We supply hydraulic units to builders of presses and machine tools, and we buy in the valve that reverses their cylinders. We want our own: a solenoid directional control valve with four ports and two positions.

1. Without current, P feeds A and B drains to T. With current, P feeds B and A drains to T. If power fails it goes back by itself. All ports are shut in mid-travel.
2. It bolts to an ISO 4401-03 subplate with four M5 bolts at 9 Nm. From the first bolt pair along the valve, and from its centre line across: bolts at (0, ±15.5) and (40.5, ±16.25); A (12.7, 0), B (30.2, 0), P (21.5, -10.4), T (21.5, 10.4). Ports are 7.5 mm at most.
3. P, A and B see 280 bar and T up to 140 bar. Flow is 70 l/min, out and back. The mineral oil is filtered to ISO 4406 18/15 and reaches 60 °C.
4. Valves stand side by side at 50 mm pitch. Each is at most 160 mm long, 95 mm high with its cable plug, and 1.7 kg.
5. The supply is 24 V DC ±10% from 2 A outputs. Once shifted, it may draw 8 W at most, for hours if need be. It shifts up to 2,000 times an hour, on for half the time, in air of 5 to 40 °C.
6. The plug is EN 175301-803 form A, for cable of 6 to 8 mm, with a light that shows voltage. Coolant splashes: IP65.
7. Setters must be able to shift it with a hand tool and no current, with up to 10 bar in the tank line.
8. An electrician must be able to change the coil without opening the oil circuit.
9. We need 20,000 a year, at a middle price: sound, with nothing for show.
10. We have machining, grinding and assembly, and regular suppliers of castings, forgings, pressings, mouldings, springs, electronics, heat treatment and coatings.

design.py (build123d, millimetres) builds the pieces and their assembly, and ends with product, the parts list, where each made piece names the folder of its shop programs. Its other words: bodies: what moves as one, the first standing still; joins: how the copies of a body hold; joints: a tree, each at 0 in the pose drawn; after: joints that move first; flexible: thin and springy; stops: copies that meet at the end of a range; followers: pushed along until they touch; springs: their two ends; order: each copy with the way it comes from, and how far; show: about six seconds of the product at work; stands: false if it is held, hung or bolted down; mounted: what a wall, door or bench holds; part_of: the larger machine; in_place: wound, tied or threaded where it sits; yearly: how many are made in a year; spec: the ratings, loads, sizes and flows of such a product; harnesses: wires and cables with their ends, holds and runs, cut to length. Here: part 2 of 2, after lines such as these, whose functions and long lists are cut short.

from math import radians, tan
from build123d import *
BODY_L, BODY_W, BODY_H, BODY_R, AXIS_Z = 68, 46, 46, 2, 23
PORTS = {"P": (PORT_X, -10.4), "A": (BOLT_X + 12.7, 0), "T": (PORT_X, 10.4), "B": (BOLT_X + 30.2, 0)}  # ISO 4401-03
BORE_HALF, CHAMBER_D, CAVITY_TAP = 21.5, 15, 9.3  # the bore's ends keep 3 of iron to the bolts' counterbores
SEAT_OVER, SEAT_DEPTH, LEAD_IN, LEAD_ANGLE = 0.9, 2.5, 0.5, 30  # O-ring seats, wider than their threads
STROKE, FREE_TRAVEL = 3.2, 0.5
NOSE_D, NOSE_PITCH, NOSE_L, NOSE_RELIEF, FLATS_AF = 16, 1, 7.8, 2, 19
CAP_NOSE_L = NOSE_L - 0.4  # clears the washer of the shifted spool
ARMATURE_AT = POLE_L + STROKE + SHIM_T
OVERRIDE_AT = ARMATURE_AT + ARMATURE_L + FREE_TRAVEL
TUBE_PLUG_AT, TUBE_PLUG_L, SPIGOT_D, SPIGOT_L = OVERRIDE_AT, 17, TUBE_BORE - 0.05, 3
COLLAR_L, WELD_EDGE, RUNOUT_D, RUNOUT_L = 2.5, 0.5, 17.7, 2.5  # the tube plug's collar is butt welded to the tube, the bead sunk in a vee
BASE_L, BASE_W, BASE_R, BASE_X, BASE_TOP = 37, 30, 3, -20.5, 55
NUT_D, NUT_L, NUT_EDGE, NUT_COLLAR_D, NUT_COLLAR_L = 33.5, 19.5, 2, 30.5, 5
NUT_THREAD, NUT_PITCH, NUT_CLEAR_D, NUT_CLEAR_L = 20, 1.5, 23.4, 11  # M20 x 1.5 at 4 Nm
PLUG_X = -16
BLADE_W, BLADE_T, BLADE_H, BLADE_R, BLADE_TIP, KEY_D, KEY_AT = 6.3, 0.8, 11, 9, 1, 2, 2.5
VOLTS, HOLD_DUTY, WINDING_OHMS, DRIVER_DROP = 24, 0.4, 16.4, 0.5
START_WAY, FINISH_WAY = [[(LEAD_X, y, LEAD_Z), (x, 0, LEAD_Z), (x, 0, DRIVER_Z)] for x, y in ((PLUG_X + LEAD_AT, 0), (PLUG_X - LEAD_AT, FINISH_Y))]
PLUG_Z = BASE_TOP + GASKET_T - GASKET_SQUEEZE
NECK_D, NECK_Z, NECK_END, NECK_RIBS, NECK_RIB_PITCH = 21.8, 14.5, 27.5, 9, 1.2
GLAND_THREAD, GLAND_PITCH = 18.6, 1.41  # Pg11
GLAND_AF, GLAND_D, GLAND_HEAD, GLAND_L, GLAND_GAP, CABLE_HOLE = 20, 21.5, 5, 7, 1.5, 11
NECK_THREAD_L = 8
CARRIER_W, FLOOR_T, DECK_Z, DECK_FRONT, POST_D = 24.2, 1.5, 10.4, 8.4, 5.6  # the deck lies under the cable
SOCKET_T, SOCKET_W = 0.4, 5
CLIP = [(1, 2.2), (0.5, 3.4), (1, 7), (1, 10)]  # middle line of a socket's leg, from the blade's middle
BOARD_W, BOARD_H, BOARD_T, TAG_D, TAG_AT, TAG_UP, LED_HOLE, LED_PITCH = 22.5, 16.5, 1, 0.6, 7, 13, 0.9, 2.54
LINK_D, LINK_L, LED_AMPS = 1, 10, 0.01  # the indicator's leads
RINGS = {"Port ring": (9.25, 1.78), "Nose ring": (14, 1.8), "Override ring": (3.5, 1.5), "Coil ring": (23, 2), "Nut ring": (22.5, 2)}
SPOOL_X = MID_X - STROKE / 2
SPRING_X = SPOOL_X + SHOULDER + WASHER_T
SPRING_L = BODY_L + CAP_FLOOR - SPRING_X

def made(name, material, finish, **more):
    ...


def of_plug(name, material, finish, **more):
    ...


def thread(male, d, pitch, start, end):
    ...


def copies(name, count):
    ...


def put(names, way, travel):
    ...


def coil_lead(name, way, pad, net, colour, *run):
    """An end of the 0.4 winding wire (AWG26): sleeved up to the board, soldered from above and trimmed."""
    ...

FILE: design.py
def indicator_lead(name, side, socket, net, colour):
    """Comes fitted in the plug. It keeps to the housing's corner and the deck, clear of the terminals' mouths."""
    tag = [PLUG_X + side * TAG_AT, LINK_D / 2 - DECK_FRONT, PLUG_Z + FLOOR_T + TAG_UP]
    crown = [PLUG_X + side * BLADE_R, 0, PLUG_Z + CLIP[-1][1] + (SOCKET_T + TAG_D) / 2]
    return {"name": name, "after": "Indicator board-1",
            "ends": {"tag": {"on": "Indicator board-1", "by": "lead", "at": tag, "out": [side, 0, -1]},
                     "socket": {"on": socket, "by": "solder", "at": crown, "out": [0, -1, 0.3]}},
            "runs": [["tag", LINK_L, "socket"]],
            "wires": [[net, "socket.1", "tag.1", f"AWG24 PTFE {colour}", LED_AMPS]]}


def flow(inlet, outlet, bar, open_at):
    return {"of": "mineral oil", "bar": bar, "in": [*PORTS[inlet], 3], "out": [*PORTS[outlet], 3],
            "open": {"solenoid": open_at}, "shut": {"solenoid": STROKE - open_at}, "bore": 6}


LEFT, RIGHT, ABOVE, BELOW = [-1, 0, 0], [1, 0, 0], [0, 0, 1], [0, 0, -1]
NOSE_THREADS = {length: [thread(True, NOSE_D, NOSE_PITCH, [0, 0, -SEAT_DEPTH], [0, 0, -length])] for length in (NOSE_L, CAP_NOSE_L)}
CABLE_PLUG = ["Plug housing-1", "Contact carrier-1", *copies("Socket", 3), *copies("Terminal screw", 3), "Indicator board-1", "LED-1",
              "Grommet-1", "Thrust washer-1", "Gland nut-1"]
ON_AXIS = {"type": "slide", "on": "frame", "axis": RIGHT}

product = {
    "name": "Solenoid directional control valve NG6, 4/2",
    "yearly": 20000,
    "pieces": {
        **made("Body", "ductile iron", "black phosphate", threads=[thread(False, NOSE_D, NOSE_PITCH, [x + way * SEAT_DEPTH, 0, AXIS_Z], [x + way * CAVITY_TAP, 0, AXIS_Z])
                                                               for x, way in ((0, 1), (BODY_L, -1))]),
        **made("Nameplate", "aluminium 5052-H32", "black paint"),
        **made("Spool", "bearing steel 100Cr6", "steel"),
        **made("Spring washer", "steel DC01", "steel"),
        **made("Return spring", "spring steel", "steel"),
        **made("End plug", "free-cutting steel 11SMnPb30", "blackened steel", threads=NOSE_THREADS[CAP_NOSE_L]),
        **made("Pole piece", "mild steel S235", "zinc steel", threads=NOSE_THREADS[NOSE_L]),
        **made("Sleeve", "stainless steel 304", "stainless steel"),
        **made("Guide tube", "mild steel S235", "zinc steel"),
        **made("Tube plug", "mild steel S235", "zinc steel",
               threads=[thread(True, NUT_THREAD, NUT_PITCH, [0, 0, SPIGOT_L + COLLAR_L + RUNOUT_L], [0, 0, TUBE_PLUG_L])]),
        **made("Armature", "free-cutting steel 11SMnPb30", "nickel"),
        **made("Push pin", "stainless steel 304", "stainless steel"),
        **made("Shim", "brass C260", "brass"),
        **made("Override pin", "brass C360", "brass"),
        **made("Coil shell", "mild steel S235", "zinc steel"),
        **made("End washer", "mild steel S235", "zinc steel"),
        **made("Bobbin", "PPS-GF40", "black plastic"),
        **made("Winding", "copper winding", "copper"),
        **made("Plug base", "epoxy moulding compound", "black plastic"),
        **made("Terminal holder", "PPS-GF40", "black plastic"),
        **made("Driver board", "FR4", "green"),
        **made("Contact blade", "brass C260", "tin"),
        **made("Earth blade", "brass C260", "tin"),
        **made("Coil nut", "PA6-GF30", "black plastic", threads=[thread(False, NUT_THREAD, NUT_PITCH, [0, 0, NUT_CLEAR_L], [0, 0, NUT_L])]),
        "Gasket": {"bought": "flat gasket for EN 175301-803 form A", "material": "rubber NBR", "finish": "#e8c41c rubber"},
        **of_plug("Plug housing", "PC", "clear", threads=[thread(False, GLAND_THREAD, GLAND_PITCH, [-NECK_END, 0, NECK_Z], [NECK_THREAD_L - NECK_END, 0, NECK_Z])]),
        **of_plug("Contact carrier", "PA6-GF30 V0", "black plastic"),
        **of_plug("Socket", "phosphor bronze", "tin", flexible=True),  # a spring contact of 0.4 strip, drawn unsprung
        **of_plug("Terminal screw", "steel", "zinc steel"),
        **of_plug("Indicator board", "FR4", "black"),
        **of_plug("LED", "epoxy", "#e4ecf4 plastic"),
        **of_plug("Grommet", "rubber NBR", "light grey rubber"),  # slack until the gland nut closes it on a cable of 6 to 8
        **of_plug("Thrust washer", "steel DC01", "zinc steel"),
        **of_plug("Gland nut", "PA6-GF30", "black plastic", threads=[thread(True, GLAND_THREAD, GLAND_PITCH, [0, 0, 0], [0, 0, -GLAND_L])]),
        **{name: {"bought": f"ORING {bore}x{cord}", "material": "rubber NBR" if name == "Port ring" else "rubber FKM"}
           for name, (bore, cord) in RINGS.items()},
        "Nameplate screw": {"bought": "ISO7045 M3x6", "finish": "brass"},  # steel with yellow zinc
        "Snap ring": {"bought": "round wire snap ring DIN 7993 B8, in a bore 8, wire 0.8", "material": "spring steel", "finish": "steel, oiled", "flexible": True},
        "Centre screw": {"bought": "ISO7045 M3x30"},
        "Sealing washer": {"bought": "NYLON M3"},
        "Insert": {"bought": "INSERT M3x6"},  # a knurled insert that is moulded in, not heat-set
    },
    "bodies": {
        "frame": ["Body-1"],
        "spool": ["Spool-1", *copies("Spring washer", 2)],  # the washers lie loose on its stubs
        "armature": ["Armature-1", "Push pin-1", "Shim-1"],  # the shim floats on the pin between armature and pole
        "override": ["Override pin-1", "Override ring-1"],
    },
    "joins": [
        ["Sleeve-1", "Pole piece-1", "braze"], ["Guide tube-1", "Sleeve-1", "braze"],
        ["Guide tube-1", "Tube plug-1", "weld"],  # by laser, through the whole wall
        ["Push pin-1", "Armature-1", "press"], *[[seal, "Body-1", "press"] for seal in copies("Port ring", 4)],
        *[[washer, "Coil shell-1", "press"] for washer in copies("End washer", 2)],
        ["Winding-1", "Bobbin-1", "linked"], ["Earth blade-1", "Coil shell-1", "solder"],
        *[[blade, "Terminal holder-1", "press"] for blade in copies("Contact blade", 2)],
        *[[blade, "Driver board-1", "solder"] for blade in (*copies("Contact blade", 2), "Earth blade-1")],
        *[["Plug base-1", insert, "overmould"]
          for insert in ("Coil shell-1", "Bobbin-1", "Winding-1", "Terminal holder-1", "Driver board-1", "Earth blade-1", "Insert-1", *copies("Contact blade", 2))],
    ],
    "joints": [
        {"name": "solenoid", **ON_AXIS, "moves": "armature", "at": [-ARMATURE_AT, 0, AXIS_Z], "range": [-FREE_TRAVEL, STROKE]},
        {"name": "spool", **ON_AXIS, "moves": "spool", "at": [SPOOL_X, 0, AXIS_Z], "range": [0, STROKE]},
        # The override pin pushes the armature ahead of it, with no current
        {"name": "override", **ON_AXIS, "moves": "override", "at": [-OVERRIDE_AT, 0, AXIS_Z], "range": [0, FREE_TRAVEL + STROKE], "after": {"solenoid": STROKE}},
    ],
    "stops": [
        {"joint": "solenoid", "at": STROKE, "between": ["Shim-1", "Pole piece-1"]},
        {"joint": "solenoid", "at": -FREE_TRAVEL, "between": ["Armature-1", "Override pin-1"]},
        {"joint": "spool", "at": 0, "between": ["Spring washer-1", "Pole piece-1"]},
        {"joint": "override", "at": 0, "between": ["Override pin-1", "Snap ring-1"]},
        {"joint": "override", "at": FREE_TRAVEL + STROKE, "between": ["Override pin-1", "Armature-1"]},
    ],
    "followers": [{"joint": "spool", "between": ["Spool-1", "Push pin-1"], "toward": -1}],
    "springs": [{"copy": "Return spring-1", "from": ["spool", [SPRING_X, 0, AXIS_Z]], "to": ["frame", [SPRING_X + SPRING_L, 0, AXIS_Z]]}],
    # The blades are soldered straight into the driver board. The supply cable is the installer's: 3 x 0.75 mm2 through the gland,
    # with +24 V on Socket-1, 0 V on Socket-2 and earth on Socket-3
    "harnesses": [
        coil_lead("Winding start", START_WAY, "J2", "VS", "red", 10),  # held in the flange's slot by the layers wound past it
        coil_lead("Winding finish", FINISH_WAY, "J3", "COIL", "white", 8, "tape", 14),
        indicator_lead("Indicator plus", 1, "Socket-1", "+24V", "white"),
        indicator_lead("Indicator minus", -1, "Socket-2", "GND", "blue"),
    ],
    "order": [
        {"group": "core tube", "steps": [
            {"group": "brazed tube", "steps": [{"put": ["Pole piece-1"]}, put("Sleeve-1", LEFT, 10), put("Guide tube-1", LEFT, 10)]},
            {"put": ["@brazed tube"]},
            {"group": "plunger", "steps": [{"put": ["Armature-1"]}, put("Push pin-1", RIGHT, 15), put("Shim-1", RIGHT, 35)]},
            put("@plunger", LEFT, 70), put("Tube plug-1", LEFT, 10),
            {"group": "button", "steps": [{"put": ["Override pin-1"]}, put("Override ring-1", RIGHT, 10)]},
            put("@button", LEFT, 20), put("Snap ring-1", LEFT, 5), put("Nose ring-2", RIGHT, 15)]},
        {"group": "coil", "steps": [
            {"group": "wound bobbin", "steps": [{"put": ["Bobbin-1"]}, {"put": ["Winding-1"], "in_place": "wound"}]},
            {"put": ["Coil shell-1"]}, put("Earth blade-1", ABOVE, 15), put("End washer-1", RIGHT, 10),
            # The bobbin goes in lead slot first, so that its leads trail on the wrap; they are then lifted through the window
            put("@wound bobbin", LEFT, 50), put("End washer-2", LEFT, 10),
            {"group": "terminals", "steps": [{"put": ["Terminal holder-1"]}, put(copies("Contact blade", 2), ABOVE, 10)]},
            put("@terminals", ABOVE, 25), put("Driver board-1", ABOVE, 20),  # each is threaded over the leads in turn
            # The base is not put on: it is moulded round coil, leads, blades and insert where they lie
            {"group": "moulding", "steps": [{"put": ["Insert-1"]}, put("Plug base-1", BELOW, 10)]}, put("@moulding", ABOVE, 50)]},
        {"group": "end cap", "steps": [{"put": ["End plug-1"]}, put("Nose ring-1", LEFT, 15)]},
        {"put": ["Body-1"]}, put("Spool-1", LEFT, 70), put("Spring washer-1", LEFT, 15), put("Spring washer-2", RIGHT, 15),
        put("@core tube", LEFT, 15), put("Return spring-1", RIGHT, 15), put("@end cap", RIGHT, 20),
        put("Coil ring-1", LEFT, 75), put("@coil", LEFT, 75), put("Nut ring-1", LEFT, 25), put("Coil nut-1", LEFT, 25),
        put(copies("Port ring", 4), BELOW, 5), put("Nameplate-1", ABOVE, 10), put(copies("Nameplate screw", 2), ABOVE, 10),
        put("Gasket-1", ABOVE, 15), put(CABLE_PLUG, ABOVE, 15), put("Sealing washer-1", ABOVE, 10), put("Centre screw-1", ABOVE, 40),
    ],
    "show": [
        {"light": True, "seconds": 0.5}, {"move": {"solenoid": STROKE}, "seconds": 1.2},
        {"light": False, "seconds": 0.5}, {"move": {"solenoid": 0}, "seconds": 1.2},
        {"move": {"override": FREE_TRAVEL + STROKE, "solenoid": STROKE}, "seconds": 1.3}, {"move": {"override": 0, "solenoid": 0}, "seconds": 1.3},
    ],
    "stands": False,
    "mounted": ["Body-1"],
    "part_of": "hydraulic system",
    "spec": {
        "size": [144, 46, 83], "grams": 1450, "volts": VOLTS, "watts": 34, "ip": 65,  # watts while it pulls in, cold; it holds with 5.5; IP65 with a cable in the gland
        "mates": [["Body-1", "NG6 valve"], ["Plug base-1", "coil A", [PLUG_X, 0, BASE_TOP], ABOVE]],
        "work": [{"drive": "solenoid", "by": "motor", "out": "spool", "travel": STROKE, "rated": 57}],
        "loads": [{"in": "Body-1", "bar": 315}, *[{"in": wall, "bar": 160} for wall in ("Pole piece-1", "Sleeve-1", "Guide tube-1", "Tube plug-1", "End plug-1")]],
        "flows": [flow("P", "A", 315, 0), flow("B", "T", 160, 0), flow("P", "B", 315, STROKE), flow("A", "T", 160, STROKE)],
    },
}
